We build spot-welding and handling lines for car plants and set robots into our own cells, close beside each other.
We need a six-axis industrial robot arm on its own pedestal, which we connect to a control cabinet that we already make.

1. Payload: 120 kg at full reach, with its centre up to 150 mm ahead of the tool face.
2. Tool face to ISO 9409-1-125-6-M10.
3. Reach: at least 2,150 mm from the vertical turning axis to the wrist centre, over at least 270° of turn.
4. Wrist travel each way: roll 200°, bend 100°, tool rotation 240°.
5. Speed: 90°/s on the three main axes, 120°/s in roll and bend, 180°/s at the tool.
6. Repeatability: ±0.5 mm.
7. Mass with pedestal: at most 2,000 kg. Width across the robot: at most 1,100 mm.
8. The pedestal's foot stays inside a 900 x 900 mm plot and is held to concrete by M20 anchors.
9. The cabinet gives 200 V three-phase servo power, 12 kW in all. Its cables end in a size 16 B heavy-duty plug and a 17-pin M23 plug, and must plug in low at the rear.
10. After a power cut the robot restarts without a homing run.
11. Any motor can be changed in the cell without taking the arm apart.
12. Indoors, 5 to 40 °C, with weld spatter and dust, in two shifts.
13. We take 1,000 a year. The factory cost should stay under 30,000 euros without the cabinet.
14. The maker is a heavy-machinery builder with a sand foundry and a machine shop. It can't grind gear teeth, and it can't preset springs.

---

**Where 120 kg at full stretch ends up**

The payload weighs 1,177 N. I want some reach in hand, so I set the shoulder 200 mm ahead of the turning axis, with a lower arm of 900 mm that leans 65° forward. The wrist centre lies 1,350 mm ahead of the elbow and 345 mm above it, 1,393 mm in a straight line. That reaches 200 + 900 x sin 65° + 1,393 = 2,409 mm.

The first choice is where the elbow's drive sits. With a motor at the elbow, the shoulder drive carries the whole lever: 1,177 N x 2.62 m = 3,080 N m from the payload alone. With a parallel link, a second shoulder drive turns a crank, and the link holds the forearm's angle to the floor. Axis 2 then only lifts the elbow: 1,177 N x 0.816 m = 960 N m. The elbow also loses a motor and reducer of 79 kg. I take the parallel link.

With the arm's own weight I estimate 5,400 N m on axis 2, to be confirmed from motor current. The reducer is rated at 4,000 N m, so it needs help. A tail weight on the arm, 0.5 m below the shoulder, would have to be 2,000 / (9.81 x 0.5 x sin 65°) = 450 kg, which takes the robot past 2,000 kg. Two spring balancers do it instead. Each pulls 5.2 kN at full lean on a lever of 202 mm, together 2,100 N m; I count on 2,000. That leaves 3,400 N m.

The springs are nested pairs of opposite hand, in oil-tempered wire of 1,660 MPa. Since they can't be preset, I keep their shear stress to about 665 MPa and have them shot-peened. FDSiCr wire is a grade for static duty, though: their fatigue life must be calculated, and the wire changed if it falls short.

Axis 3 sees 1,177 N x 1.80 m = 2,120 N m from the payload. Two steel plates of 50 kg on the crank's tail give back about 510 N m in that pose. With the wrist and forearm I estimate 2,700 N m, so axis 3 takes the same 161:1 reducer and 4.5 kW motor as axis 2. At 24 A and 1.1 N m/A the motor gives 26.4 x 161 = 4,250 N m before losses, and its 35 N m brake holds 5,600 N m. The two drives stand on one axis, one on each cheek of the turret, which makes the robot 986 mm wide over the encoder caps.

For axis 1 a pinion of 32 teeth turns a gear of 92 on a hollow 59:1 reducer, 170:1 in all. A crossed roller ring round the reducer takes the tilt. I take 20 kN m: both shoulder drives at their 9,000 N m peak, plus 2,000 N m for weight ahead of the turning axis. On the ring that is 2 x 20 / 0.37 = 108 kN, and the weight above it adds about 6 kN, against a static rating of 480 kN. Base and pedestal take the same moment.

**Three motions through one forearm**

Motors in the wrist would put 52 kg at 1.35 m from the elbow and need cables that twist through every roll. I hang the three 2 kW motors behind the elbow, where they balance the forearm, and run three concentric shafts through a fixed tube of 177.8 x 8 mm. No cable passes the wrist, so roll can have ±240° and the tool ±270°.

With the payload 410 mm from the bend axis, bend needs 483 N m, plus about 50 N m for the head. Its reducer is rated at 600 N m, roll's at 750 and the tool's at 400.

Gear teeth that can't be ground stay as hobbed, so every spur and bevel pair goes ahead of its reducer, which divides the error. On axis 1 the play of 0.26 mm at a radius of 115 mm becomes 0.26 / 115 / 59 x 2,409 = 0.09 mm at the wrist. The four mitre gears are bought as lapped pairs; the bend pinion and its crown gear are milled, hardened and lapped together. Shims set all three bevel pairs.

The roll tube ends in a sliding spline, so heat puts no thrust into the bearings. With the twelve screws at the tube's end out, the wrist draws off as one unit.

**What is cast and what is cut**

At 1,000 a year patterns pay, and a cored casting replaces a box of many welded plates. Turret, lower arm, crank, link and wrist head are ductile iron; base and turntable are grey iron. Most outer walls have 1.2° of draft. The turret's side walls are 15 mm thick and the lower arm's 18 mm. Elbow housing, gear case and wrist housing are bulky and ride on the end of the lower arm, so they are aluminium A356. The pedestal has only flat walls and is welded from cut plate. The arm tube is butt-welded to its flanges, whose faces are cut after welding.

Elbow and link turn on taper roller bearings with shimmed preload, since play there would go straight into repeatability. Folded to its limit, the link works on a lever of only 162 mm, so the crank's peak of 9,000 N m puts 56 kN into it.

**Stops, cables and access**

Urethane buffers catch axes 2 and 3. Axis 2's estimated 1,030 J meets two that together take 1,200 J. The one under the crank is 100 mm high and takes 785 cm³ x 1.95 J = 1,530 J, against an estimated 1,190 J at full speed. At 80 mm it would take 1,220 J, with under 3% in hand. The extra height costs 5° of upward travel and leaves 25°. Axis 1 has a 40 mm steel pin under the turret that meets lugs on the base. The drive's peak of 6,400 N m gives 18.8 kN at 340 mm; on a lever of 89 mm that bends the pin to 267 MPa, which S355 holds. In a crash it bends, taking up 2.3 kJ, and one screw renews it. Whether that stops the arm at full speed and reach isn't shown: the energy must be summed and the pin sized to it.

The harness rises along axis 1 as 650 mm of loose power cores beside one signal cable, so each twists by itself. Above that, each motor has a screened servo cable. Absolute encoders keep count from a battery box on the outside of the turret.

The axis 1 motor stands inside the turret and must come out of its front window, 214 mm high. The shoulder motors' 210 mm frame would leave 2 mm above and below. I order the same rotor in a 174 mm frame, which leaves 20 mm, and put a hoist eye above it. The other five motors unbolt from outside. The brakes are in the motors, so the arm is propped first, and the tool is set down before a wrist motor comes out. A forgotten prop would drop the arm on the fitter, so the lower arm and the crank must each get a lock to the turret; its size, the poses in which it engages, and how an arm with a dead motor is brought to one, have to be worked out.

Assembly goes upward: pedestal, base, reducer and ring, turntable with its motor, turret, then lower arm and crank with both shoulder reducers. The forearm and wrist are built on a bench and hung in the fork. Counterweights, link, balancers and harness follow.

**Check against the brief**

- Payload: met on static torque, with 3,400 of 4,000 N m on axis 2 and about 533 of 600 N m in bend. Both contain estimated weights. To lift, axis 2 may lose at most 20% of its motor's 4,250 N m; the reducer's efficiency is to be asked of its maker.
- Tool face: met for the bolt circle, the pin hole and the 80 mm centring bore, and for tools that centre on the outside. For these a step of 160 mm, 12 mm long, is turned at the face, ahead of the hole in the rim that sets axis 6 to zero; a plain cone up from the rim would leave the face 184 mm across.
- Reach and turn: met, 2,409 mm and 300°.
- Wrist travel: met, 240°, 120° and 270° each way.
- Speed: the gearing allows it, as the fastest motor runs at about 2,750 of 3,000 rpm. Lifting at full stretch, 4.5 kW / 3,400 N m sustains only 76°/s on axis 2; 90°/s there is short-time work at 5.3 kW plus losses, to be checked against the motor's overload curve and tested.
- Repeatability: to be tested.
- Mass and width: met, 1,770 kg and 986 mm.
- Plot and anchors: met for size, 816 mm across, with eight holes for M20. The 20 kN m pull up to 20 / (4 x 0.415) = 12 kN on an anchor; whether the floor holds that is open until the buyer names his concrete.
- Supply: both plugs fit in size at the rear of the base; contact inserts and pin order await the buyer's word. The motors add up to 19.5 kW, so 12 kW doesn't run all six at full power; the duty cycle is to be tested.
- Restart without homing: met while the battery is good.
- Motor change: met for access; missed for safety until the locks of lower arm and crank are worked out and tried.
- Spatter and dust: rolling bearings and gear rooms are sealed, but short motor leads lie outside and the balancers breathe through open vents. The leads need a spatter sleeve and the vents a filter, neither in the model yet. To be tested.
- 5 to 40 °C and two shifts: not shown. Motor heat at 40 °C and the lives of reducers, bearings and gears need a sum over the duty cycle.
- Volume: the processes suit it; capacity is to be proven.
- Cost: not costed. One reducer and motor type for both shoulder axes, stock mitre gears, hobbed teeth and castings serve it.

Weak spots: by estimate, the corners of the lower arm's window work at 139 of 145 MPa in fatigue, and the elbow housing's walls at 52 of 55. A crack in either drops the arm, so the safety needed here is missed: both must be thickened until the fatigue sum shows the safety factor usual for such castings; the extra weight comes onto axis 2. The buffer on the lower arm's back, which stops the link, misses its need too: it is 80 mm high, takes 1,220 J and must grow to at least 100 mm. What it takes when axes 2 and 3 run toward each other has still to be worked out, and so has the travel that its height costs. The model below lacks the thicker walls, this larger buffer, the two locks, the leads' spatter sleeves and the vents' filters, and nothing may be built from it before all are drawn in. Both castings, this buffer and the crank's go first on the test rig.

design.py (build123d, millimetres) builds the pieces and their assembly, and ends with product, the parts list, where each made piece names the folder of its shop programs. Its other words: bodies: what moves as one, the first standing still; joins: how the copies of a body hold; joints: a tree, each at 0 in the pose drawn; loops: pins that close a linkage; couples: gears, screws, belts and cables; springs: their two ends; order: each copy with the way it comes from, and how far; show: about six seconds of the product at work; stands: false if it is held, hung or bolted down; mounted: what a wall, door or bench holds; yearly: how many are made in a year; spec: the ratings, loads, sizes and flows of such a product; drives: what moves each axis; tools: tool points with their payload; harnesses: wires and cables with their ends, holds and runs, cut to length; tolerances: datums, sizes and fits that matter, by piece. Part 1 of 6:

FILE: design.py
"""Six-axis industrial robot for 120 kg with a parallel-link elbow, on its pedestal. The arm points along +y."""
import math
from collections import namedtuple
from functools import cache

from build123d import *


X, Y, Z = Vector(1, 0, 0), Vector(0, 1, 0), Vector(0, 0, 1)
ORIGIN, SIDES = Vector(0, 0, 0), (1, -1)

# ======================================================================== standards
PITCH = {2.5: 0.45, 3: 0.5, 4: 0.7, 5: 0.8, 6: 1, 8: 1.25, 10: 1.5, 12: 1.75, 16: 2, 20: 2.5}  # ISO 261
CLEARANCE = {2.5: 2.9, 3: 3.4, 4: 4.5, 5: 5.5, 6: 6.6, 8: 9, 10: 11, 12: 13.5, 16: 17.5, 20: 22}  # ISO 273
COUNTERBORE = {6: 11, 8: 15, 10: 17, 12: 20, 16: 26, 20: 33}
CAP_HEAD = {2.5: (4.5, 2), 3: (5.5, 2.5), 4: (7, 3), 5: (8.5, 4), 6: (10, 5), 8: (13, 6), 10: (16, 8), 12: (18, 10), 16: (24, 14), 20: (30, 17)}  # ISO 4762: head, key
SUNK_HEAD = 2.24  # ISO 10642: head over thread
Key = namedtuple("Key", "width height length seat hub")  # DIN 6885 A: depth in the shaft and in the hub
KEY_5, KEY_6, KEY_10 = Key(5, 5, 12, 3, 2.3), Key(6, 6, 28, 3.5, 2.8), Key(10, 8, 32, 5, 3.3)
Bearing = namedtuple("Bearing", "bore outer width")
B6002, B6204, B6704, B6904, B6810 = Bearing(15, 32, 9), Bearing(20, 47, 14), Bearing(20, 27, 4), Bearing(20, 37, 9), Bearing(50, 65, 7)
B6816, B6909, B6840, HK2016 = Bearing(80, 100, 10), Bearing(45, 68, 12), Bearing(200, 250, 24), Bearing(20, 26, 16)
Taper = namedtuple("Taper", "bore outer width cone cup cone_r cup_r roller rollers angle lean apex reach")  # from the data sheets
T30211 = Taper(55, 100, 22.75, 21, 18, 2, 1.5, 10.6, 20, 14.931, 13.149, -154.252, 170.338)
T32008 = Taper(40, 68, 19, 19, 14.5, 1, 1, 6.6, 22, 13.856, 12.358, -114.304, 126.157)
PIPE_SEAL, ELBOW_SEAL, LINK_SEAL = Bearing(70, 90, 10), Bearing(80, 100, 10), Bearing(50, 68, 8)  # DIN 3760 A
Circlip = namedtuple("Circlip", "d groove thick slot back lug")  # DIN 471 on shafts, DIN 472 in bores
SHAFT_20, SHAFT_45 = Circlip(20, 19, 1.2, 1.3, 2.6, 4), Circlip(45, 42.5, 1.75, 1.85, 4.7, 6.7)
BORE_32, BORE_37, BORE_47 = Circlip(32, 33.7, 1.2, 1.3, 3.2, 5.4), Circlip(37, 39, 1.5, 1.6, 3.6, 5.5), Circlip(47, 49.5, 1.75, 1.85, 4.4, 6.4)
SNAP_20, SNAP_100 = Circlip(20, 19.2, 1.2, 1.3, 1.75, 0), Circlip(100, 102, 2, 2.2, 3.4, 0)  # flat wire snap rings, without lugs
FIT, WIDE_FIT, TIGHT, SEAT = 0.02, 0.045, 0.015, 0.006  # on the radius: off a spigot, off one in a wide milled seat, in a press fit, in a ball bearing's seats (k5, M6)
SHIM = 0.5  # nominal; shims are picked in steps of 0.05 at assembly
RUN = 0.04  # between the parts of a bought unit
LEAD = 0.8  # lead-in chamfer of bores
EDGE_BREAK, RAW_BREAK = 0.5, 1  # chamfer of cut edges that a hand meets; wider along a cast or flame-cut outline, which strays
RAMP = 3  # from a bearing's seat down to a relieved shank
DRAFT = 1.2  # degrees, sand castings
BACKLASH = 0.13  # off each tooth
POINT = 118  # drill point
DOWEL_D, DOWEL_L, DOWEL_SLIP = 12, 36, 12.1  # pressed into one piece, a slip fit in the other
CAST_GAP = 5  # between raw cast faces that pass each other
# Solid urethane; pressed by 40% of its height it takes 1.95 J a cm3 at 10.3 MPa
Buffer = namedtuple("Buffer", "d height stud")
FRONT_BUFFER, BACK_BUFFER, LARGE_BUFFER = Buffer(80, 63, 12), Buffer(70, 80, 12), Buffer(100, 80, 12)  # 610 J at 52 kN, 600 J at 40 kN, 1,220 J at 81 kN
CRANK_BUFFER = Buffer(100, 100, 12)  # 1,530 J at 81 kN

# ======================================================================== hole tables
Holes = namedtuple("Holes", "points out d depth tap pitch tap_depth bore bore_depth sink relief reamed", defaults=(0, 0, 0, 0, 0, 0, 0, False))


def facing(origin, out, across=None):
    """The plane at origin that looks along out."""
    return Plane(origin, x_dir=across if across is not None else Y if abs(out.X) > 0.9 else X, z_dir=out)


def circle(centre, out, radius, angles, start=0):
    """Points on a bolt circle: so many at even steps, or at the angles listed."""
    angles = [360 * k / angles for k in range(angles)] if isinstance(angles, int) else angles
    plane = facing(centre, out)
    return [plane.from_local_coords((radius * math.cos(math.radians(a + start)), radius * math.sin(math.radians(a + start)), 0)) for a in angles]


def level(points, axis, value):
    """The same pattern on another face."""
    return [Vector(p) + axis * (value - Vector(p).dot(axis)) for p in points]


def drilled(points, out, d, depth, reamed=False):
    return Holes([Vector(p) for p in points], out, d, depth, reamed=reamed)


def passing(points, out, m, through, sunk=0, countersunk=False):
    """Clearance holes for screws of size m, plain, counterbored or countersunk."""
    return drilled(points, out, CLEARANCE[m], through + 1)._replace(bore=COUNTERBORE[m] if sunk else 0, bore_depth=sunk, sink=SUNK_HEAD * m if countersunk else 0)


def tapped(points, out, m, depth, through=False, pitch=None):
    pitch = pitch or PITCH[m]
    depth += 2.5 * pitch * through
    return Holes([Vector(p) for p in points], out, round(m - pitch + 0.001, 1), depth + 3 * pitch * (not through), m, pitch, depth)


def broken(holes, size=RAW_BREAK):
    """The same holes with a chamfer at their mouths."""
    return holes._replace(sink=(holes.bore or holes.tap or holes.d) + 2 * size)


def relieved(holes, **more):
    """Tapped holes whose first threads are drilled away, so that the joint face stays flat."""
    return holes._replace(relief=5, **more)


def grease_inlet(points, out, depth, sunk=0):
    """For M6 nipples; a counterbore takes the grease gun's coupler."""
    return tapped(points, out, 6, sunk + 9)._replace(depth=depth, bore=20 if sunk else 0, bore_depth=sunk)


def grease_outlet(points, out, depth):
    """For M8 x 1 plugs, which come out while the room is greased."""
    return tapped(points, out, 8, 11, pitch=1)._replace(depth=depth)


def zero_hole(point, out, depth=12):
    """One of a pair across a joint; a gauge drops into both only with that axis at zero"""
    return drilled([point], out, 8, depth, reamed=True)


def buffer_holes(buffer, points, out, through=False):
    return tapped(points, out, buffer.stud, 18, through)


def drafted(size, depth):
    """A cast size so far from the parting."""
    return size - abs(depth) * math.tan(math.radians(DRAFT))


def tube(inner, outer, z0, z1, edge=0.5):
    """Half section of a plain ring. Half sections list (radius, height) or (radius, height, chamfer)."""
    return [(inner, z0, edge), (outer, z0, edge), (outer, z1, edge), (inner, z1, edge)]


def clip_groove(clip, z, r=None):
    """The groove of a circlip that starts at z, going up the half section."""
    r = r or clip.d / 2
    return [(r, z), (clip.groove / 2, z), (clip.groove / 2, z + clip.slot), (r, z + clip.slot)]


def bore_r(bearing, tight=SEAT):
    """Radius of the seat of an outer ring."""
    return bearing.outer / 2 - tight


# ======================================================================== axes
PEDESTAL_H = 305
SHOULDER_Z, ARM, FOREARM_Z = 975, 900, 345
SHOULDER_Y, FOREARM, FLANGE_Y = 200, 1350, 260
PIN_Y, PIN_Z = -400, 124  # link pins from shoulder and elbow
MOTOR_X, MOTOR_DROP = 175, 86  # outer wrist motors from the middle one
ARM_BACK, ARM_FORWARD, CRANK_UP = 50, 65, 25  # ends of the ranges of axes 2 and 3
OVERRUN = 1  # degrees from the end of a range to its buffer

# ======================================================================== servo motors: z along the shaft, from the flange face
Motor = namedtuple("Motor", "square corner plate flats body cap cap_r holes shaft reach key rotor end_screw socket_y power_x signal_x power_d plugs")  # plugs: the way they come out
MAIN = Motor(210, 14, 21, 209, 212, 20, 90, 88, 35, 48, KEY_10, 55, 8, 122, -16, 18, 23, 1)
SMALL = Motor(174, 26, 18, 170, 225, 30, 84, 70.7, 19, 52, KEY_6, 36, 6, 98, -11, 13, 17, 1)
SLIM = Motor(174, 26, 21, 170, 212, 20, 84, 70.7, 35, 48, KEY_10, 55, 8, 105, -16, 18, 23, -1)  # axis 1: the main motors' rotor in a frame that passes the turret's window
MOTOR_PILOT, MOTOR_SHOULDER = 114.3, 9
SOCKET_BACK, SOCKET_BLOCK, SOCKET_L = 28, 32, 8  # the sockets' block from the end of the body
SLIM_LIFT_HOLES = [tapped([(0, s * SLIM.flats / 2, -100)], Y * s, 8, 13) for s in SIDES]  # at its centre of mass, so that it tips over in the sling
MOTOR_RING, FLANGE_RING, CORD, CORD_GROOVE = 120, 266, 3, 2.3  # O-rings


def socket_mouth(motor):
    return SOCKET_BACK - motor.body + motor.plugs * (SOCKET_BLOCK / 2 + SOCKET_L)


def motor_corners(motor, centre, out):
    return circle(centre, out, motor.holes * math.sqrt(2), 4, 45)


# ======================================================================== cycloidal reducers, along their own z
Reducer = namedtuple("Reducer", "pilot flange case carrier_d carrier input_d input_bore input")  # case: start, flange from, flange to, end
SLEW = Reducer(246, 298, (112, 116, 195, 199), 220, (100, 194), 110, 74, (106, 200))
SWING = Reducer(250, 320, (106, 230, 246, 249), 210, (100, 232), 60, 35, (150, 250))  # its input ends 2 short of the shoulder of the motor's shaft
ROLL = Reducer(196, 242, (-84, -40, -15, -11), 156, (-82, -5), 80, 54, (-125, -14))
BEND = Reducer(150, 200, (40, 60, 85, 88), 120, (41, 98), 50, 20, (38, 86))
TWIST = Reducer(130, 176, (178, 195, 220, 223), 110, (179, 232), 22, 0, (175, 206))
SPIGOT_D, SPIGOT_H = 120, 5  # on the shoulder reducers' outputs and the crank shaft
SLEW_CARRIER_HOLES = passing(circle(Z * SLEW.carrier[1], Z, 85, 12, 15), Z, 16, 94, sunk=18)
SLEW_CASE_HOLES = tapped(circle(Z * SLEW.case[2], Z, 137, [22.5 * k for k in range(1, 15)], 101.25), Z, 12, 26)
SLEW_INPUT_HOLES = tapped(circle(Z * SLEW.input[1], Z, 46, 6), Z, 8, 18)
SWING_CARRIER_HOLES = passing(circle(Z * SWING.carrier[1], Z, 82, 12, 15), Z, 16, 132, sunk=17)
SWING_R, TUBE_R, BEND_R, TWIST_R = 146, 108.5, 87, 76  # bolt circles of the cases
SWING_CASE_HOLES = passing(circle(Z * SWING.case[2], Z, SWING_R, 12), Z, 16, 16)
ROLL_CARRIER_HOLES = passing(circle(Z * ROLL.carrier[0], -Z, 68, 12, 15), -Z, 8, 77, sunk=10)
ROLL_CASE_HOLES = passing(circle(Z * ROLL.case[2], Z, TUBE_R, 12, 15), Z, 10, 25)
ROLL_INPUT_HOLES = tapped(circle(Z * ROLL.input[0], -Z, 33.5, 6), -Z, 6, 16)
BEND_CARRIER_HOLES = tapped(circle(Z * BEND.carrier[1], Z, 46, 8, 22.5), Z, 10, 22)
BEND_CASE_HOLES = passing(circle(Z * BEND.case[2], Z, BEND_R, 12, 15), Z, 8, 25, sunk=9)
BEND_INPUT_HOLES = tapped(circle(Z * BEND.input[0], -Z, 18, 6), -Z, 5, 13)
TWIST_CARRIER_HOLES = tapped(circle(Z * TWIST.carrier[1], Z, 29, 8), Z, 10, 21)
TWIST_DOWEL_HOLE = drilled([(45, 0, TWIST.carrier[1])], Z, 8, 12, reamed=True)
TWIST_CASE_HOLES = passing(circle(Z * TWIST.case[2], Z, TWIST_R, 12, 15), Z, 8, 25, sunk=9)

# ======================================================================== pedestal
FOOT_HALF, FOOT_FLAT, FOOT_T, FOOT_BORE = 408, 241, 40, 540
FACE_AT, FACE_W, FACE_T = 326, 282, 20
WEB_FLAT, WEB_T = 110, 12  # the diagonal walls meet the face plates so far from the middle
WEB_AT, WEB_W = (FACE_AT + WEB_FLAT) / math.sqrt(2), (FACE_AT - WEB_FLAT) * math.sqrt(2)
WALL_H = PEDESTAL_H - FOOT_T - 1
RIB_FOOT, RIB_TOP, RIB_T = 140, 6, 40
TOP_T, TOP_BORE = 38, 400
HAND_HOLE = (180, 140, 50)  # in the side plates, to the harness under the base
HAND_COVER, HAND_COVER_T = (216, 176, 12), 4
HAND_COVER_HOLES = passing([(s * 96, t * 76, HAND_COVER_T) for s in SIDES for t in SIDES], Z, 5, HAND_COVER_T, countersunk=True)
SIDE_HOLES = tapped(level(HAND_COVER_HOLES.points, Z, FACE_T), Z, 5, 11)
ANCHOR_HOLES = drilled(circle(Z * FOOT_T, Z, 415, [a + s * 11 for a in (45, 135, 225, 315) for s in SIDES]), Z, 24, FOOT_T + 1)._replace(sink=25)
BASE_BOLT_R = 269
BASE_BOLTS = circle(ORIGIN, Z, BASE_BOLT_R, [a + b for a in (0, 180) for b in (-52.5, -17.5, 17.5, 52.5)])
TOP_HOLES = tapped(level(BASE_BOLTS, Z, TOP_T), Z, 20, TOP_T, through=True)
TOP_DOWEL_HOLES = drilled(circle(Z * TOP_T, Z, BASE_BOLT_R, 2), Z, DOWEL_D, 20, reamed=True)

# ======================================================================== base and axis 1: z from the base's underside
BASE_R, DRUM_R, BASE_FLANGE_H, BASE_H = 290, 246, 72, 193
DECK_Z, RING_SEAT_Z, TABLE_Z, TABLE_TOP = 74, 145, 195, 252
RING_BORE, RING_RACE, RING_OUTER, RING_TOP = 152, 184, 225, 190  # radii of the crossed roller ring and the height of its top
BASE_SKIN = [(0, 0), (BASE_R + 1, 0), (BASE_R - 1, 62), (280, BASE_FLANGE_H), (252, BASE_FLANGE_H), (DRUM_R + 1.5, 80), (DRUM_R - 1, 185), (237, BASE_H), (230, BASE_H),
             (228, 140, 3), (194, 140), (192, RING_SEAT_Z + 3), (154, RING_SEAT_Z + 3), (152, 105), (0, 105)]
BASE_HOLLOW = [(0, -4), (242, -4), (239, 52), (229, 66), (227, 120, 4), (194, 120, 4), (172, DECK_Z), (0, DECK_Z)]
BOX_W, BOX_H, BOX_Y, BOX_WALL = 194, 80, 338, 16
BOX_NOTCH, BOX_NOTCH_X, BOX_NOTCH_Z = (24, 16, 3), 27, 70  # two in the top edge of the connector box
LUG_X, LUG_W, LUG_H = 92, 88, 128
LUG_SPANS = ((200, 276), (4 - BOX_Y, -200))  # the rear pair stops axis 1
LUG_LAND, LUG_BEVELS = 8, (22, 36)  # their ends slant toward the middle
PLATE_W, PLATE_H, PLATE_T, PLATE_Z = 172, 56, 5, 34
POWER_X, SIGNAL_X, POWER_W, POWER_H = -16, 56, 81, 34  # sockets for the cabinet's cables: heavy-duty size 16 B and M23
PIPE_SEAT, PIPE_TOP = 68, 256
BASE_CLIP = Vector(22, -130, 56)
BASE_HOLES = broken(passing(level(BASE_BOLTS, Z, BASE_FLANGE_H), Z, 20, BASE_FLANGE_H, sunk=30), 0.4)
RING_INNER_HOLES = passing(circle(Z * RING_TOP, Z, 168, 16, 11.25), Z, 12, 45, sunk=13)
BASE_DOWEL_HOLES = drilled(level(TOP_DOWEL_HOLES.points, Z, 0), -Z, DOWEL_SLIP, 20, reamed=True)
REAR_ANGLES, FRONT_ANGLES = (-60, -36, -12, 12, 36, 60), (-156, -132, -108, -84, 84, 108, 132, 156)
RING_OUTER_HOLES = tapped(circle(Z * TABLE_Z, Z, 208, REAR_ANGLES + FRONT_ANGLES, -90), Z, 16, 30)
BASE_DECK_HOLES = tapped(level(SLEW_CARRIER_HOLES.points, Z, SLEW.carrier[0]), Z, 16, 26, through=True)
BASE_RING_HOLES = tapped(level(RING_INNER_HOLES.points, Z, RING_SEAT_Z), Z, 12, 22)
BASE_PLATE_HOLES = tapped([(s * 78, -BOX_Y, PLATE_Z + t * 19) for s in SIDES for t in SIDES], -Y, 5, 11)
BASE_CLIP_HOLE = tapped([BASE_CLIP], -Z, 6, 13)
# The earth bar is screwed to a bare milled pad under the deck, and has one terminal to a conductor
BAR_L, BAR_W, BAR_T, BAR_TERMINALS, BAR_PITCH = 196, 20, 10, 10, 16
BAR_SEAT, BAR_PAD = facing((120, 0, DECK_Z - 6), -Z, Y), (BAR_L + 6, BAR_W + 6, 5)
BAR_HOLES = passing([(s * (BAR_L / 2 - 8), 0, BAR_T) for s in SIDES], Z, 6, BAR_T)
BAR_THREADS = tapped([(BAR_PITCH * (k - (BAR_TERMINALS - 1) / 2), 0, BAR_T) for k in range(BAR_TERMINALS)], Z, 6, BAR_T, through=True)
BASE_BAR_HOLES = tapped([BAR_SEAT.from_local_coords((p.X, 0, 0)) for p in BAR_HOLES.points], -Z, 6, 14)
PLATE_HOLES = passing([(p.X, p.Z - PLATE_Z, PLATE_T) for p in BASE_PLATE_HOLES.points], Z, 5, PLATE_T)
POWER_HOLES, SIGNAL_HOLES = (tapped([(x + s * a / 2, t * b / 2, PLATE_T) for s in SIDES for t in SIDES], Z, m, PLATE_T, through=True) for x, a, b, m in ((POWER_X, 103, 32, 4), (SIGNAL_X, 19.8, 19.8, 2.5)))
CABLE_PIPE = [(30, 76, 1), (PIPE_SEAT / 2 - WIDE_FIT, 76, 0.8), (PIPE_SEAT / 2 - WIDE_FIT, SLEW.carrier[0]), (PIPE_SEAL.bore / 2, SLEW.carrier[0]), (PIPE_SEAL.bore / 2, PIPE_TOP, 1), (30, PIPE_TOP, 1)]
PIPE_LINER = [(26, 72, 3), (29.7, 72), (29.7, PIPE_TOP), (34, PIPE_TOP), (34, PIPE_TOP + 5, 0.5), (26, PIPE_TOP + 5, 3)]  # hangs in the pipe and turns with the wires
# The stop of axis 1 hangs under the turret's apron. It holds the drive's peak torque at 270 MPa; in a crash it bends, takes up 2.3 kJ and is renewed
STOP_D, STOP_Y, STOP_LOW, STOP_TOP = 40, 340, BOX_H + 8, 267
STOP_PIN = [(0, STOP_LOW), (STOP_D / 2 - WIDE_FIT, STOP_LOW, 2), (STOP_D / 2 - WIDE_FIT, STOP_TOP, 1.5), (0, STOP_TOP)]
STOP_PIN_HOLE = tapped([Z * STOP_TOP], Z, 12, 24)
STOP_SLEEVE = tube(STOP_D / 2 - 0.5, 30, STOP_LOW, STOP_LOW + 50, 1)
BASE_ZERO_HOLE = zero_hole((40, 322, BOX_H), Z, 10)

TURRET_R, TABLE_NOSE, TABLE_POCKET_Z = 230, 280, 232
SLEW_MOTOR = Vector(0, 155, TABLE_TOP)
TABLE_POCKET = (168, 222, 318, 37)  # lightens the rear: radius, from, to, width
GREASE_WAYS, GREASE_Z = [X.rotate(Axis.Z, a) for a in (-22.5, 202.5)], 215  # from the rim to the gears and out again
FRONT_BOLTS = [(s * 188, y, 0) for s in SIDES for y in (205, 250)]
POSTS = [(s * x, y, 0) for s in SIDES for x, y in ((60, -46), (98, 22))]
TABLE_CASE_HOLES = passing(level(SLEW_CASE_HOLES.points, Z, TABLE_TOP), Z, 12, 57, sunk=16)
TABLE_REAR_HOLES = passing(level(RING_OUTER_HOLES.points[:6], Z, TABLE_TOP), Z, 16, 57)
TABLE_RING_HOLES = passing(level(RING_OUTER_HOLES.points[6:], Z, TABLE_TOP), Z, 16, 57, sunk=20)
TABLE_FRONT_HOLES = broken(passing(level(FRONT_BOLTS, Z, TABLE_Z), -Z, 16, 57, sunk=18), EDGE_BREAK)
TABLE_MOTOR_HOLES = tapped(motor_corners(SLIM, SLEW_MOTOR, Z), Z, 12, 24)
TABLE_POST_HOLES = tapped(level(POSTS, Z, TABLE_TOP), Z, 10, 20, through=True)
TABLE_NIPPLE, TABLE_OUTLET = (port([way * (TURRET_R - 0.6) + Z * GREASE_Z], way, 44) for port, way in zip((grease_inlet, grease_outlet), GREASE_WAYS))
TABLE_DOWEL_HOLES = drilled([(s * 205, 150, TABLE_TOP) for s in SIDES], Z, DOWEL_D, 20, reamed=True)

Spur = namedtuple("Spur", "module teeth z0 z1")
SLEW_PINION, CENTRE_GEAR = Spur(2.5, 32, 23, 49), Spur(2.5, 92, 205, 227)


def tip(gear):
    return gear.module * (gear.teeth + 2) / 2


SLEW_PINION_BLANK = [(SLIM.shaft / 2, MOTOR_SHOULDER, 0.5), (30, MOTOR_SHOULDER, 1), (30, SLEW_PINION.z0), (tip(SLEW_PINION), SLEW_PINION.z0), (tip(SLEW_PINION), SLEW_PINION.z1), (SLIM.shaft / 2, SLEW_PINION.z1, 0.5)]
CENTRE_GEAR_BLANK = [(37, SLEW.input[1]), (SLEW.input_d / 2, SLEW.input[1]), (SLEW.input_d / 2, 196, 0.5), (65, 196, 1), (65, CENTRE_GEAR.z0), (tip(CENTRE_GEAR), CENTRE_GEAR.z0),
                     (tip(CENTRE_GEAR), CENTRE_GEAR.z1), (102, CENTRE_GEAR.z1), (98, 215), (37, 215, 0.5)]
CENTRE_GEAR_HOLES = passing(level(SLEW_INPUT_HOLES.points, Z, 215), Z, 8, 15)

# ---- cable bridge and junction board in the turret
POST_H, BRIDGE_T = 335, 5  # the bridge stays behind the motor of axis 1, which lifts straight up past it
BRIDGE_PLAN = [(-62, -48, 12), (62, -48, 12), (100, 26, 14), (-100, 26, 14)]
BRIDGE_Z = TABLE_TOP + POST_H + BRIDGE_T
BRIDGE_POST = [(0, -15), (5, -15, 1), (5, -3), (3.9, -3), (3.9, 0), (11, 0), (11, POST_H), (0, POST_H)]
POST_FLATS, POST_HOLE = 19, tapped([Z * POST_H], Z, 8, 15)
TRUNK_D, CABLES_D, BRANCH_D, MAIN_LEAD_D, SMALL_LEAD_D = 22, 35, 20, 19, 13  # the bundles
TRUNK_GLAND, MAIN_GLAND, SMALL_GLAND = 50, 40, 32  # threads of the split glands, whose holes pass the plugs
# The board stands on a rib beside the motor and faces the window. Each encoder's plug has its own number of poles, so no two can be swapped.
BOARD_W, BOARD_D, BOARD_T, STANDOFF = 190, 60, 1.6, 8
BOARD_SEAT, BOARD_RIB = facing((-133, 180, 455), Y, Z), (140, 200, 8, -171, 455)
ENCODER_POLES, ENCODER_PITCH = range(6, 12), 2.5
ENCODER_PLUGS = [sum(ENCODER_PITCH * (n - 1) + 8 for n in ENCODER_POLES[:k]) - 70 for k in range(6)]  # the middle of the six poles that are used
BOARD_HOLES = drilled([(s * 90, y, BOARD_T) for s in SIDES for y in (25, -14)] + [(-10, 10, BOARD_T), (21, -14, BOARD_T)], Z, 3.2, 3)  # the last two back the middle plugs
BRIDGE_POST_HOLES = passing(level(POSTS, Z, BRIDGE_T), Z, 8, BRIDGE_T)
TURRET_BOARD_HOLES = tapped([BOARD_SEAT.from_local_coords((p.X, p.Y, 0)) for p in BOARD_HOLES.points], Y, 3, 8)

# ======================================================================== turret. Outlines list (y, z, radius) of the circles that they wrap, anticlockwise; negative: hollow
TURRET_HALF, CHEEK_X, BOSS_X, CHEEK_R, TURRET_WALL = 230, 127, 105, 160, 15
FOOT_TOP, FRONT_Y, TURRET_DECK, APRON_Z = 275, 300, 795, 197
RUN_OUT = 8  # the foot's chamfer ends so far from the apron
TURRET_FOOT = [(0, TABLE_TOP), (TURRET_R - 0.5, TABLE_TOP), (TURRET_R - 0.5, TABLE_TOP + 10), (TURRET_R - 7, FOOT_TOP), (0, FOOT_TOP)]
SHOULDER = Vector(0, SHOULDER_Y, SHOULDER_Z)
CHEEK = [(-92, TABLE_TOP - 6, 0), (FRONT_Y, TABLE_TOP - 6, 0), (FRONT_Y + 60, 715, -60), (546, 890, 14), (546, 963, 14), (SHOULDER_Y, SHOULDER_Z, CHEEK_R + 5), (-92, 312, 0)]
CHEEK_HOLLOW = [(-60, FOOT_TOP + 10, 10), (270, FOOT_TOP + 10, 10), (FRONT_Y + 60, 715, -80), (511, 895, 10), (511, 964, 10), (SHOULDER_Y, SHOULDER_Z, CHEEK_R - TURRET_WALL)]
CHEEK_BORE = [(0, BOSS_X), (128, BOSS_X), (128, 112), (136, 128), (136, 176), (122, 200), (122, TURRET_HALF), (0, TURRET_HALF)]  # cored wider behind the threads, so that the ring freezes with the walls
SADDLE_ARC, SADDLE_R = (165, 530), 265
SADDLE = [(-152, TABLE_TOP - 6, 0), (FRONT_Y, TABLE_TOP - 6, 0), (FRONT_Y, 845, 0), (282, 833, 0), (274, TURRET_DECK + 8, -8), (*SADDLE_ARC, SADDLE_R), (-152, 297, 0)]
SADDLE_HOLLOW = [(-124, FOOT_TOP + 10, 10), (270, FOOT_TOP + 10, 10), (270, 768, 10), (*SADDLE_ARC, SADDLE_R - 17)]
BEAM_HALF, BEAM = 258, [(534, 866, 0), (548, 866, 0), (580, 903, 0), (580, 992, 0), (534, 970, 0)]
BALANCER_X, LOW_PIN, HIGH_PIN = 185, 205, 745  # balancer pins above the shoulder
CLEVIS = [(SHOULDER_Y - 40, SHOULDER_Z + 148, 0), (SHOULDER_Y + 40, SHOULDER_Z + 148, 0), (SHOULDER_Y, SHOULDER_Z + LOW_PIN, 28)]
CLEVIS_X, CLEVIS_GAP, CLEVIS_FLOOR = 226, 43, 176
HEEL_X, HEEL_Y, HEEL_Z = 26, -153, (297, 358)  # two pads at the foot of the saddle
HEEL_CORE = [(HEEL_Y + TURRET_WALL + 8, HEEL_Z[0] + 8, 8), (-110, HEEL_Z[0], 0), (-110, HEEL_Z[1], 0), (HEEL_Y + TURRET_WALL + 8, HEEL_Z[1] - TURRET_WALL - 8, 8)]  # keeps the wall even behind them
COVER_W, COVER_H, COVER_T, GASKET_T, COVER_Z, PAD_Y = 382, 276, 4, 2, 455, 306
WINDOW_W, WINDOW_H, GASKET_SET = 312, 214, 1.7  # the motor of axis 1 passes the window with 20 to spare above and below
COVER_BOLTS = [(86 * i, 81 * (j - 1.5)) for i in range(-2, 3) for j in range(4) if abs(i) == 2 or j in (0, 3)]
COVER_HOLES = passing([(x, y, COVER_T) for x, y in COVER_BOLTS], Z, 16, COVER_T)
STOP_BOSS_HALF, STOP_BOSS = 55, [(TABLE_NOSE + 6, APRON_Z, 0), (STOP_Y + 40, APRON_Z, 0), (STOP_Y + 28, STOP_TOP + 6, 12), (TABLE_NOSE + 6, STOP_TOP + 18, 0)]
LIFT_BOSS = (-25, 480)  # with the beam's ends, four threads for hoist rings round the centre of mass
BATTERY, BATTERY_SEAT = (64, 68, 19), facing((-TURRET_HALF, 400, 928), -X)  # outside on the left horn, so that the cells are changed with nothing taken off
PIN_D, PIN_SHANK, PIN_THREAD, PIN_HEAD, PIN_FLATS = 25, 80, 18, 13, 36
TURRET_FOOT_HOLES = passing(level(RING_OUTER_HOLES.points[:6], Z, FOOT_TOP), Z, 16, 23)
TURRET_FRONT_HOLES = broken(tapped(level(FRONT_BOLTS, Z, TABLE_TOP), -Z, 16, 28))
TURRET_COVER_HOLES = tapped([(x, PAD_Y, COVER_Z + z) for x, z in COVER_BOLTS], Y, 16, 26, through=True)
TURRET_CASE_HOLES = [relieved(tapped(circle(SHOULDER + X * s * TURRET_HALF, X * s, SWING_R, 12), X * s, 16, 34)) for s in SIDES]
TURRET_CLAMP_HOLES = [drilled(h.points[::3], h.out, 10, TURRET_HALF - BOSS_X + 1) for h in TURRET_CASE_HOLES]  # for the fixture
TURRET_PIN_SEATS = [drilled([SHOULDER + (s * CLEVIS_X, 0, LOW_PIN)], X * s, PIN_D, PIN_SHANK, reamed=True) for s in SIDES]
TURRET_PIN_BORES = [drilled(h.points, h.out, 14, 101)._replace(tap=16, pitch=2, tap_depth=104, bore=PIN_D, bore_depth=PIN_SHANK) for h in TURRET_PIN_SEATS]
TURRET_GLAND_HOLES = [tapped([SHOULDER + (s * TURRET_HALF, 270, -30)], X * s, MAIN_GLAND, TURRET_WALL, through=True, pitch=1.5) for s in SIDES]
DECK_GLAND_HOLE = tapped([(24, SHOULDER_Y, TURRET_DECK + 3)], Z, SMALL_GLAND, 20, through=True, pitch=1.5)
TURRET_EARTH_HOLE = tapped([(-40, SHOULDER_Y + 40, TURRET_DECK - 17)], -Z, 6, 17, through=True)
HOIST_SEAT = 19  # thickness of the deck at the eye's seat
HOIST_HOLE = tapped([(0, SLEW_MOTOR.Y, TURRET_DECK - HOIST_SEAT)], -Z, 10, HOIST_SEAT, through=True)  # an eye for the tackle that lifts the motor of axis 1
TURRET_DOWEL_HOLES = drilled(TABLE_DOWEL_HOLES.points, -Z, DOWEL_SLIP, FOOT_TOP - TABLE_TOP + 1, reamed=True)
TURRET_STOP_HOLE = passing([(0, STOP_Y, STOP_TOP + 19)], Z, 12, 19)
TURRET_LIFT_HOLES = [broken(tapped([(s * BEAM_HALF, 557, 935), (s * TURRET_HALF, *LIFT_BOSS)], X * s, 20, 32)) for s in SIDES]
SHOULDER_ZERO = Z.rotate(Axis.X, 45)
TURRET_ZERO_HOLES = [zero_hole(*level(BASE_ZERO_HOLE.points, Z, APRON_Z), -Z, 30), zero_hole(SHOULDER + X * (BOSS_X + 10) + SHOULDER_ZERO * CHEEK_R, SHOULDER_ZERO)]
BATTERY_HOLES = passing([(0, s * 40, 3) for s in SIDES], Z, 3, 3)
TURRET_BATTERY_HOLES = tapped([BATTERY_SEAT.from_local_coords((p.X, p.Y, 0)) for p in BATTERY_HOLES.points], -X, 3, 8)
TURRET_LEAD_HOLE = drilled([BATTERY_SEAT.origin], -X, 20, TURRET_WALL + 1)
TURRET_THREADS = [TURRET_FRONT_HOLES, TURRET_COVER_HOLES, TURRET_BOARD_HOLES, TURRET_BATTERY_HOLES, DECK_GLAND_HOLE, *TURRET_CASE_HOLES, *TURRET_PIN_BORES, *TURRET_GLAND_HOLES, *TURRET_LIFT_HOLES]
MOTOR_FLANGE_T = 15
MOTOR_FACE = SWING.case[2] + MOTOR_FLANGE_T
MOTOR_FLANGE_HOLES = passing(level(SWING_CASE_HOLES.points, Z, MOTOR_FLANGE_T), Z, 16, MOTOR_FLANGE_T)
MOTOR_FLANGE_THREADS = tapped(motor_corners(MAIN, Z * MOTOR_FLANGE_T, Z), Z, 12, MOTOR_FLANGE_T, through=True)
FLANGE_WAYS = [X.rotate(Axis.Z, a) for a in (165, 285)]  # grease goes in and out at the rim
MOTOR_FLANGE_NIPPLE, MOTOR_FLANGE_OUTLET = (port([way * CHEEK_R + Z * 8], way, 60) for port, way in zip((grease_inlet, grease_outlet), FLANGE_WAYS))
MOTOR_FLANGE_PORTS = drilled([way * 101 + Z * 4 for way in FLANGE_WAYS], -Z, 8, 5)

# ======================================================================== lower arm, from the shoulder axis
ARM_HALF, HUB_R, HUB_X, SLOT_HALF, ARM_WALL = 83, 145, 100, 50, 18
FORK_HALF, FORK_GAP, EAR_R, FORK_FLOOR = 163, 86, 118, 808
ARM_KNEE, ARM_NECK, ARM_HEEL = (112, 190), (84, 705), (-106, 190)
ARM_SIDE = [(0, 0, HUB_R), (102, 118, 0), (*ARM_KNEE, 0), (*ARM_NECK, 0), (82, FORK_FLOOR + 6, 0), (-82, FORK_FLOOR + 6, 0), (-ARM_NECK[0], ARM_NECK[1], 0), (*ARM_HEEL, 0), (-106, 114, 0)]
ARM_HOLLOW = [(-76, 60, 10), (72, 60, 10), (82, 190, 10), (52, 780, 10), (-52, 780, 10), (-76, 200, 10)]
CRANK_SLOT = [(-170, -170, 0), (170, -170, 0), (170, 55, 0), (0, 55, 0), (0, 289, 0), (-170, 289, 0)]
CRANK_SLOT_FILLET = 16  # leads the arm's twist round the top of the slot
FORK_SIDE = [(-30, 710, 0), (30, 710, 0), (77, 750, 0), (77, 802, 0), (0, ARM, EAR_R + 3.5), (-77, 802, 0), (-77, 750, 0)]
EAR_POCKET = [(74, FORK_HALF + 4), (76, 103, 4), (100, 103, 4), (102, FORK_HALF + 4)]  # under the caps
FORK_CORE = (118, 22, 10, 0, 775)  # cores out the roots of the ears to one wall
PANEL_W, PANEL_H, PANEL_T, PANEL_SINK = 114, 456, 4, 6
ARM_WINDOW = (PANEL_W - 36, PANEL_H - 50, 36)  # under the cover; round ends lead the arm's twist past it
BACK_PANEL_W, BACK_PANEL_H = 120, 370
ARM_FRONT_OUT = Vector(0, ARM_NECK[1] - ARM_KNEE[1], ARM_KNEE[0] - ARM_NECK[0]).normalized()
ARM_BACK_OUT = Vector(0, ARM_HEEL[1] - ARM_NECK[1], -ARM_HEEL[0] - ARM_NECK[0]).normalized()
PANEL = facing(Vector(0, *ARM_KNEE) + ARM_FRONT_OUT.cross(-X) * 254 - ARM_FRONT_OUT * PANEL_SINK, ARM_FRONT_OUT)
BACK_PANEL = facing(Vector(0, *ARM_HEEL) + ARM_BACK_OUT.cross(X) * 284 - ARM_BACK_OUT * 4, ARM_BACK_OUT)
PANEL_HOLES = passing([(s * 48, y, PANEL_T) for s in SIDES for y in (-215, 0, 215)], Z, 5, PANEL_T, countersunk=True)
ARM_PANEL_HOLES = tapped([PANEL.from_local_coords((p.X, p.Y, 0)) for p in PANEL_HOLES.points], ARM_FRONT_OUT, 5, 15, through=True)
ARM_CLIP_HOLES = tapped([(6, -4, 300), (-18, -20, 620)], Y, 6, 13)
CLIP_RIB = 28  # depth of the ribs under the clips
ARM_EARTH_HOLE = tapped([ARM_CLIP_HOLES.points[0] - X * 32], Y, 6, 14)
ARM_HUB_HOLES = relieved(tapped(circle(X * HUB_X, X, 82, 12, 15), X, 16, 40), depth=HUB_X - SLOT_HALF + 1)
TRUNNION_D, TRUNNION_BOLTS = 80, 56
ARM_EAR_HOLES = [tapped(circle((s * FORK_HALF, 0, ARM), X * s, TRUNNION_BOLTS, 6), X * s, 8, 17) for s in SIDES]
ARM_DRAIN_HOLES = [drilled(circle((s * 103, 0, ARM), X * s, 88, 2), X * s, 8, 21) for s in SIDES]
ARM_PIN_X = BALANCER_X + 21  # under the head of the upper balancer pins
ARM_PIN_BORES = [tapped([(s * FORK_HALF, 0, HIGH_PIN)], X * s, 16, 60)._replace(bore=PIN_D, bore_depth=PIN_SHANK - ARM_PIN_X + FORK_HALF) for s in SIDES]
ARM_ZERO_HOLES = [zero_hole(X * (HUB_X - 9) + SHOULDER_ZERO * CHEEK_R, SHOULDER_ZERO), zero_hole((-ARM_HALF, -195, 55), -X, 27)]


# ---- end stops of axes 2 and 3. Each buffer has its whole stroke before any metal meets
# At full speed with 120 kg, rotor and falling weight included, axis 2 brings 1,030 J onto two buffers and axis 3 brings 1,190 J onto one.
def on_saddle(lean, x=0):
    """The point of the turret's saddle that leans back by this angle."""
    return Vector(x, *SADDLE_ARC) - SHOULDER + Z.rotate(Axis.X, lean) * drafted(SADDLE_R, x)


def beside(holes, *offsets):
    """Corners of a side view, each so far across a buffer's seat and behind it."""
    return [(p.Y, p.Z, 0) for p in (holes.points[0] + holes.out.cross(X) * across - holes.out * behind for across, behind in offsets)]


PAD_X, LINK_ROOM = 120, 57
# Forward, two lugs beside the arm's front meet buffers on brackets behind the turret's beam.
BRACKET_X, BRACKET_PAD = 80, FRONT_BUFFER.d / 2 + 2
STRIKER = Vector(0, *ARM_KNEE) + ARM_FRONT_OUT.cross(-X) * 64
BRACKET_UP = -ARM_FRONT_OUT.rotate(Axis.X, -ARM_FORWARD - OVERRUN)
BRACKET_SEAT = SHOULDER + STRIKER.rotate(Axis.X, -ARM_FORWARD - OVERRUN) - BRACKET_UP * FRONT_BUFFER.height
TURRET_BUFFER_HOLES = buffer_holes(FRONT_BUFFER, [BRACKET_SEAT + X * s * BRACKET_X for s in SIDES], BRACKET_UP)
BUFFER_BRACKET = beside(TURRET_BUFFER_HOLES, (50, 0), (-BRACKET_PAD, 0), (-BRACKET_PAD, 24), (10, 62))
# Backward, buffers under two spurs on the hub meet the saddle.
SPUR_LEAN, SPUR_X, SPUR_HALF = 34, 89, BACK_BUFFER.d / 2 + 1
SPUR_DOWN = -Z.rotate(Axis.X, SPUR_LEAN - ARM_BACK - OVERRUN)
SPUR_BUFFER_HOLES = buffer_holes(BACK_BUFFER, [on_saddle(SPUR_LEAN, s * SPUR_X).rotate(Axis.X, -ARM_BACK - OVERRUN) - SPUR_DOWN * BACK_BUFFER.height for s in SIDES], SPUR_DOWN)
SPUR_PAD = beside(SPUR_BUFFER_HOLES, (-SPUR_HALF, 30), (SPUR_HALF, 30), (SPUR_HALF, 0), (-SPUR_HALF, 0))
SPUR = [(-100, 185, 0), *SPUR_PAD[1:], (-135, -4, 0), (-100, 90, 0)]
# At both ends of the parallelogram the link meets a buffer in a dent of the arm's back; the noses of the counterweights dip into scallops beside it.
DENT_Y, DENT_Z, SCALLOP = -46, (325, 595), (400, -480, 435)
ARM_BUFFER_HOLE = buffer_holes(LARGE_BUFFER, [(0, DENT_Y, 515)], -Y, through=True)

# ---- elbow pivots, along the axis from the middle of the arm
LUG_HALF, LUG_GAP, CUP_X = FORK_GAP - CAST_GAP, 36, 46
CUP_TIGHT = 0.04  # the cups stand back to back and stay tight in the aluminium up to 90 C
CONE_X, END_CAP_D, END_CAP_T = CUP_X + T30211.width, 90, 8
# The trunnions slide in the cones (g6, with anti-fretting paste), and their noses pick the cones up. Half shims under the flanges set the preload and come out sideways.
TRUNNION_R, TRUNNION_NOSE = T30211.bore / 2 - SEAT, CUP_X - 4
TRUNNION = [(0, TRUNNION_NOSE), (TRUNNION_R - 1.5, TRUNNION_NOSE), (TRUNNION_R - 0.3, CUP_X + 1), (TRUNNION_R, CUP_X + 1.3), (TRUNNION_R, CONE_X), (TRUNNION_D / 2 - FIT, CONE_X, 2),
            (TRUNNION_D / 2 - FIT, FORK_HALF + SHIM), (68, FORK_HALF + SHIM), (68, FORK_HALF + 8, 1), (0, FORK_HALF + 8)]
TRUNNION_HOLES = passing(circle(Z * (FORK_HALF + 8), Z, TRUNNION_BOLTS, 6), Z, 8, 8, countersunk=True)
TRUNNION_THREAD = tapped([Z * (FORK_HALF + 8)], Z, 16, 28)
ELBOW_CAP = [(8.75, FORK_HALF + 8), (70, FORK_HALF + 8), (70, FORK_HALF + 0.5, 1), (EAR_R, FORK_HALF + 0.5, EDGE_BREAK), (EAR_R, 167), (105, 186), (13, 186, 0.5), (13, 177), (8.75, 177)]

# ======================================================================== crank, counterweights and link
CRANK_HALF, CRANK_PARTING, CRANK_R, TAIL_HALF = 45, -20, 112, 53
CRANK_BUFFER_HOLE = buffer_holes(CRANK_BUFFER, [(0, -259.2, -18.4)], -Z)  # meets the saddle 1.3 degrees past the range, and bears on its middle halfway through the stroke
CRANK_THROAT, RELIEF_FILLET = 30, 36  # radii where the buffer's notch and the relief meet, at the narrowest section
THROAT_AT = CRANK_BUFFER_HOLE.points[0] + (0, 56, -3 - CRANK_THROAT)
CRANK_SIDE = [(0, 0, CRANK_R), (-335, 126, -60), (-470, 96, -30), (-580, 178, 12), (-688, 178, 12), (-688, 9, 12), (-560, -43, -40),
              *beside(CRANK_BUFFER_HOLE, (98, -47), (60, -3)), (THROAT_AT.Y, THROAT_AT.Z, -CRANK_THROAT), (-125, -72, 40)]
CRANK_RELIEF = [(160, -160, 0), (160, 160, 0), (-348, 160, 0), (-198, -35, 0), (-198, -160, 0)]  # the harness passes here
CRANK_POCKETS = ([(-306, 22, 14), (-306, 30, 14), (-340, 30, 14), (-352, -6, 14)], [(-535, 35, 12), (-596, 108, 12), (-664, 108, 12), (-664, 70, 12), (-610, 35, 12)], [(-428, 30, 16), (-428, 0, 16)])
TAIL_FROM, TAIL_LOW = -345, -3
WEIGHT_BOLTS = [(-376, 30), (-484, 30), (-660, 26), (-600, 156)]
WEIGHT_DOWELS = [(-398, 48), (-668, 158)]
CRANK_HUB_HOLES = relieved(tapped(circle(-X * CRANK_HALF, -X, 82, 12, 15), -X, 16, 35), depth=CRANK_HALF + 1)
CRANK_TAIL_HOLES = [relieved(tapped([(s * TAIL_HALF, y, z) for y, z in WEIGHT_BOLTS], X * s, 16, 42), depth=TAIL_HALF + 1) for s in SIDES]
CRANK_DOWEL_HOLES = [drilled([(s * TAIL_HALF, y, z) for y, z in WEIGHT_DOWELS], X * s, DOWEL_D, 20, reamed=True) for s in SIDES]
CRANK_ZERO_HOLE = zero_hole(*level(ARM_ZERO_HOLES[1].points, X, -CRANK_HALF), -X)
# A dowel and two screws keep the crank shaft on the crank until the reducer's screws are in
CRANK_SHAFT_DOWEL, CRANK_SHAFT_SCREWS = drilled([(82, 0, CRANK_HALF)], -Z, DOWEL_SLIP, 20, reamed=True), passing(circle(Z * (HUB_X - SPIGOT_H - 1), Z, 50, 2), Z, 8, 54, sunk=9)
CRANK_HUB_DOWEL, CRANK_HUB_THREADS = drilled([(-CRANK_HALF, 82, 0)], -X, DOWEL_D, 20, reamed=True), tapped(circle(X * (SPIGOT_H + 1 - CRANK_HALF), -X, 50, 2), -X, 8, 18)
CRANK_SHAFT = [(40, CRANK_HALF - SPIGOT_H, 1), (SPIGOT_D / 2 - WIDE_FIT, CRANK_HALF - SPIGOT_H, 1), (SPIGOT_D / 2 - WIDE_FIT, CRANK_HALF), (105, CRANK_HALF, 1), (105, HUB_X - B6840.width), (B6840.bore / 2 + SEAT, HUB_X - B6840.width),
               (B6840.bore / 2 + SEAT, HUB_X, 1), (SPIGOT_D / 2, HUB_X, LEAD), (SPIGOT_D / 2, HUB_X - SPIGOT_H - 1), (40, HUB_X - SPIGOT_H - 1, 1)]
CRANK_SHAFT_HOLES = passing(level(SWING_CARRIER_HOLES.points, Z, HUB_X), Z, 16, HUB_X - CRANK_HALF)
WEIGHT_T, TIE_Y, TIE_Z = 70, -686, 232
WEIGHT_SIDE = [(-360, 4, 12), (PIN_Y, PIN_Z, 34), (-622, 280, 20), (-726, 288, 12), (-726, 42, 12), (-688, 4, 12)]
WEIGHT_LIFT = (-632, 300)  # thread for an eye bolt
PIVOT_D, SLEEVE_D, PIVOT_FLOAT = 40, 48, 1
WEIGHT_BREAK = PIVOT_FLOAT + EDGE_BREAK  # round the inner face, and on past the relief for the link
NUT_FLATS, NUT_T, NUT_THREAD, NUT_PITCH = 90, 33, 36, 2
PIVOT_NUT = [(NUT_THREAD / 2, 0, 1), (44, 0), (53, 4), (53, NUT_T - 4), (44, NUT_T), (NUT_THREAD / 2, NUT_T, 1)]
TIE_SPACER = tube(PIVOT_D / 2 + 0.5, 39, -TAIL_HALF, TAIL_HALF, 1)
LINK_HALF, LINK_DEEP, LINK_EYE, LINK_CUP = 52, 30, 50, 22

LINK_PAD = [(50, ARM - 54, 8), (50, ARM + LINK_EYE - 8, 8)]  # flat for the buffer on the front of the upper eye
LINK_SIDE = [(0, 0, LINK_EYE), (LINK_DEEP + 40, 75, -40), (LINK_DEEP + 40, ARM - 110, -40), *LINK_PAD, (0, ARM, LINK_EYE), (-LINK_DEEP - 40, ARM - 75, -40), (-LINK_DEEP - 40, 75, -40)]
LINK_NIPPLES = [grease_inlet([Z * z + way * LINK_EYE], way, 22, sunk) for z, way, sunk in ((0, Y, 10), (ARM, Z, 0))]  # clear of the buffer; old grease leaves under the seals' lips
LINK_WEB_HOLES = drilled([(9, 0, z) for z in (120, 340, ARM - 340, ARM - 120)], X, 10, 19)  # for the fixture
# Rings, cones, shims and spacer make a solid stack, which each pin clamps with 40 kN past the rollers. The shims set the preload alone, for the stack's width is free:
# above, it is clamped to the right lug by a sleeve that slides in the left one; below, between the pin's head and a cap, which both slide in the counterweights
PIVOT_RING = tube(PIVOT_D / 2 + FIT, LINK_SEAL.bore / 2, LINK_CUP + T32008.width, TAIL_HALF)
CONE_SPACER = [(r, s * z) for s in SIDES for r, z in ((PIVOT_D / 2 + 0.25, LINK_CUP - SHIM), (24, LINK_CUP - SHIM), (27.5, LINK_CUP - 6))[::s]]
LINK_LUG_X, PIVOT_R, SLEEVE_R = 86, PIVOT_D / 2 - SEAT, SLEEVE_D / 2 - SEAT
LUG_SLEEVE = tube(PIVOT_D / 2, SLEEVE_R, TAIL_HALF, LINK_LUG_X)
CRANK_PIN_HEAD, CRANK_PIN_END, CRANK_PIN_KEY = 100, 78, 80
CRANK_PIN = [(0, -CRANK_PIN_END), (PIVOT_R, -CRANK_PIN_END, 2), (PIVOT_R, TAIL_HALF), (SLEEVE_R, TAIL_HALF, 0.5), (SLEEVE_R, CRANK_PIN_HEAD, 1), (0, CRANK_PIN_HEAD)]
CRANK_PIN_HOLES = [tapped([Z * s * z], Z * s, 16, 32) for s, z in zip(SIDES, (CRANK_PIN_HEAD, CRANK_PIN_END))]  # for a puller, and for the cap's screw
PIN_CAP_FLOOR, PIN_CAP_END = CRANK_PIN_END + 2, CRANK_PIN_END + 13
CRANK_PIN_CAP = [(PIVOT_D / 2, TAIL_HALF, 0.5), (SLEEVE_R, TAIL_HALF, 0.5), (SLEEVE_R, PIN_CAP_END, 1), (CLEARANCE[16] / 2, PIN_CAP_END), (CLEARANCE[16] / 2, PIN_CAP_FLOOR), (PIVOT_D / 2, PIN_CAP_FLOOR)]


def stud(clamped):
    """Half section of a pin with a nut on each end, which clamps twice this length."""
    half = [(PIVOT_R, clamped - 2, 1), (16.5, clamped - 2), (16.5, clamped + 3), (NUT_THREAD / 2, clamped + 3), (NUT_THREAD / 2, clamped + NUT_T, 1.5), (0, clamped + NUT_T)]
    return [(p[0], -p[1], *p[2:]) for p in reversed(half)] + half


TIE_ROD, LINK_PIN = stud(TAIL_HALF + WEIGHT_T), stud(LINK_LUG_X)

# ======================================================================== balancers: z from the lower pin
CAN_R, CAN_BORE, CAN_Z, CAN_TOP, CAN_THREAD = 60, 54, 44, 487, 112
EYE_T, EYE_R, EYE_BUSH, ROD_BUSH = 40, 26, Bearing(25, 28, 40), Bearing(25, 28, 25)
EYE_SIDE = [(-EYE_R, -CAN_Z, 0), (EYE_R, -CAN_Z, 0), (0, 0, EYE_R)]
# Two nested springs of opposite hand pull 2.5 kN with the arm upright and 5.2 kN at full reach; their shear stress runs from 330 to 665 MPa
SPRING_WIRE = "oil-tempered FDSiCr, EN 10270-2, 1660 MPa"
Spring = namedtuple("Spring", "outer wire coils")
OUTER_SPRING, INNER_SPRING = Spring(105, 11, 16), Spring(80, 8.5, 21)
SPRING_Z, SPRING_L, SPRING_FREE = 84, 386, 526
GUIDE_D, GUIDE_WALL, GUIDE_L = 60, 2, 195  # keeps the inner spring straight
CAN_END = [(0, CAN_Z), (CAN_R, CAN_Z, 4), (CAN_R, 54), (CAN_BORE - 0.3, 54), (CAN_BORE - 0.3, 58, 1), (0, 58)]
CAN_JACK_HOLES = tapped([(0, s * 38, CAN_Z) for s in SIDES], -Z, 10, 14, through=True)  # vents; screws in them lift the piston and take the load off the pins
CAN = [(CAN_BORE, 54), (CAN_R, 54), (CAN_R, CAN_TOP), (CAN_THREAD / 2, CAN_TOP, 0.5), (CAN_THREAD / 2, 470), (56.3, 470), (56.3, 465), (CAN_BORE, 465)]
CAN_HEAD = [(ROD_BUSH.outer / 2, SPRING_Z + SPRING_L, 0.5), (CAN_THREAD / 2, SPRING_Z + SPRING_L, 1.5), (CAN_THREAD / 2, 483), (54.5, 483), (54.5, CAN_TOP), (CAN_R, CAN_TOP), (CAN_R, 489), (53, 495), (ROD_BUSH.outer / 2, 495, 0.5)]
CAN_HEAD_HOLES = drilled(circle(Z * 495, Z, 28, 2), Z, 8, 26)  # vents that take a pin spanner
ROD_TOP = HIGH_PIN - LOW_PIN - CAN_Z
ROD_STUD = 18  # screwed into the rod eye
ROD = [(0, 61), (10, 61, 1.5), (10, 80), (8.8, 80), (8.8, SPRING_Z), (12.48, SPRING_Z), (12.48, ROD_TOP), (6.8, ROD_TOP), (6.8, ROD_TOP + 3), (8, ROD_TOP + 3), (8, ROD_TOP + ROD_STUD, 1), (0, ROD_TOP + ROD_STUD)]
ROD_EYE_HOLE = tapped([(0, -CAN_Z, EYE_T / 2)], -Y, 16, ROD_STUD + 2.5, pitch=1.5)._replace(depth=ROD_STUD + 5)
GUIDE_SEAT = GUIDE_D / 2 - GUIDE_WALL - 0.12
PISTON = [(10, 61, 1), (CAN_BORE - 0.3, 61, 2), (CAN_BORE - 0.3, SPRING_Z, 1), (GUIDE_SEAT, SPRING_Z), (GUIDE_SEAT, 104, 1), (13, 104), (13, SPRING_Z), (10, SPRING_Z)]
PISTON_HOLES = drilled(circle(Z * 104, Z, 20, 2), Z, 8, 44)
BALANCER_PIN = [(0, -PIN_SHANK - PIN_THREAD), (8, -PIN_SHANK - PIN_THREAD, 1.5), (8, -PIN_SHANK - 4), (6.6, -PIN_SHANK - 4), (6.6, -PIN_SHANK), (PIN_D / 2 - 1.5, -PIN_SHANK), (PIN_D / 2 - FIT, 6 - PIN_SHANK), (PIN_D / 2 - FIT, 0.3),
                (21, 0.3), (21, PIN_HEAD - 2), (17.5, PIN_HEAD), (0, PIN_HEAD)]

# ======================================================================== elbow housing and gear case, from the elbow axis
CASE_HALF, CASE_LOW, CASE_EAVES, CASE_RIDGE, CASE_STEP = 276, 91, 392, 487, 150
CASE_BACK, CASE_FRONT, CASE_WALL, CASE_PLATE, MOTOR_PAD = -230, -110, 12, 20, 3
GABLE = [(-CASE_HALF, CASE_LOW), (CASE_HALF, CASE_LOW), (CASE_HALF, CASE_EAVES), (0, CASE_RIDGE), (-CASE_HALF, CASE_EAVES)]
ROLL_AXIS = Z * FOREARM_Z
WRIST_MOTORS = [Vector(MOTOR_X, CASE_BACK, FOREARM_Z - MOTOR_DROP), Vector(-MOTOR_X, CASE_BACK, FOREARM_Z - MOTOR_DROP), Vector(0, CASE_BACK, FOREARM_Z)]  # axes 4, 5, 6
WRIST_PINION, IDLER = Spur(2.5, 24, 26, 74), Spur(2.5, 42, -3, 17)
BEND_WHEEL, ROLL_WHEEL = Spur(2.5, 48, -202, -182), Spur(2.5, 48, -178, -158)
IDLERS = [m + (WRIST_MOTORS[2] - m).normalized() * IDLER.module * (WRIST_PINION.teeth + IDLER.teeth) / 2 for m in WRIST_MOTORS[:2]]
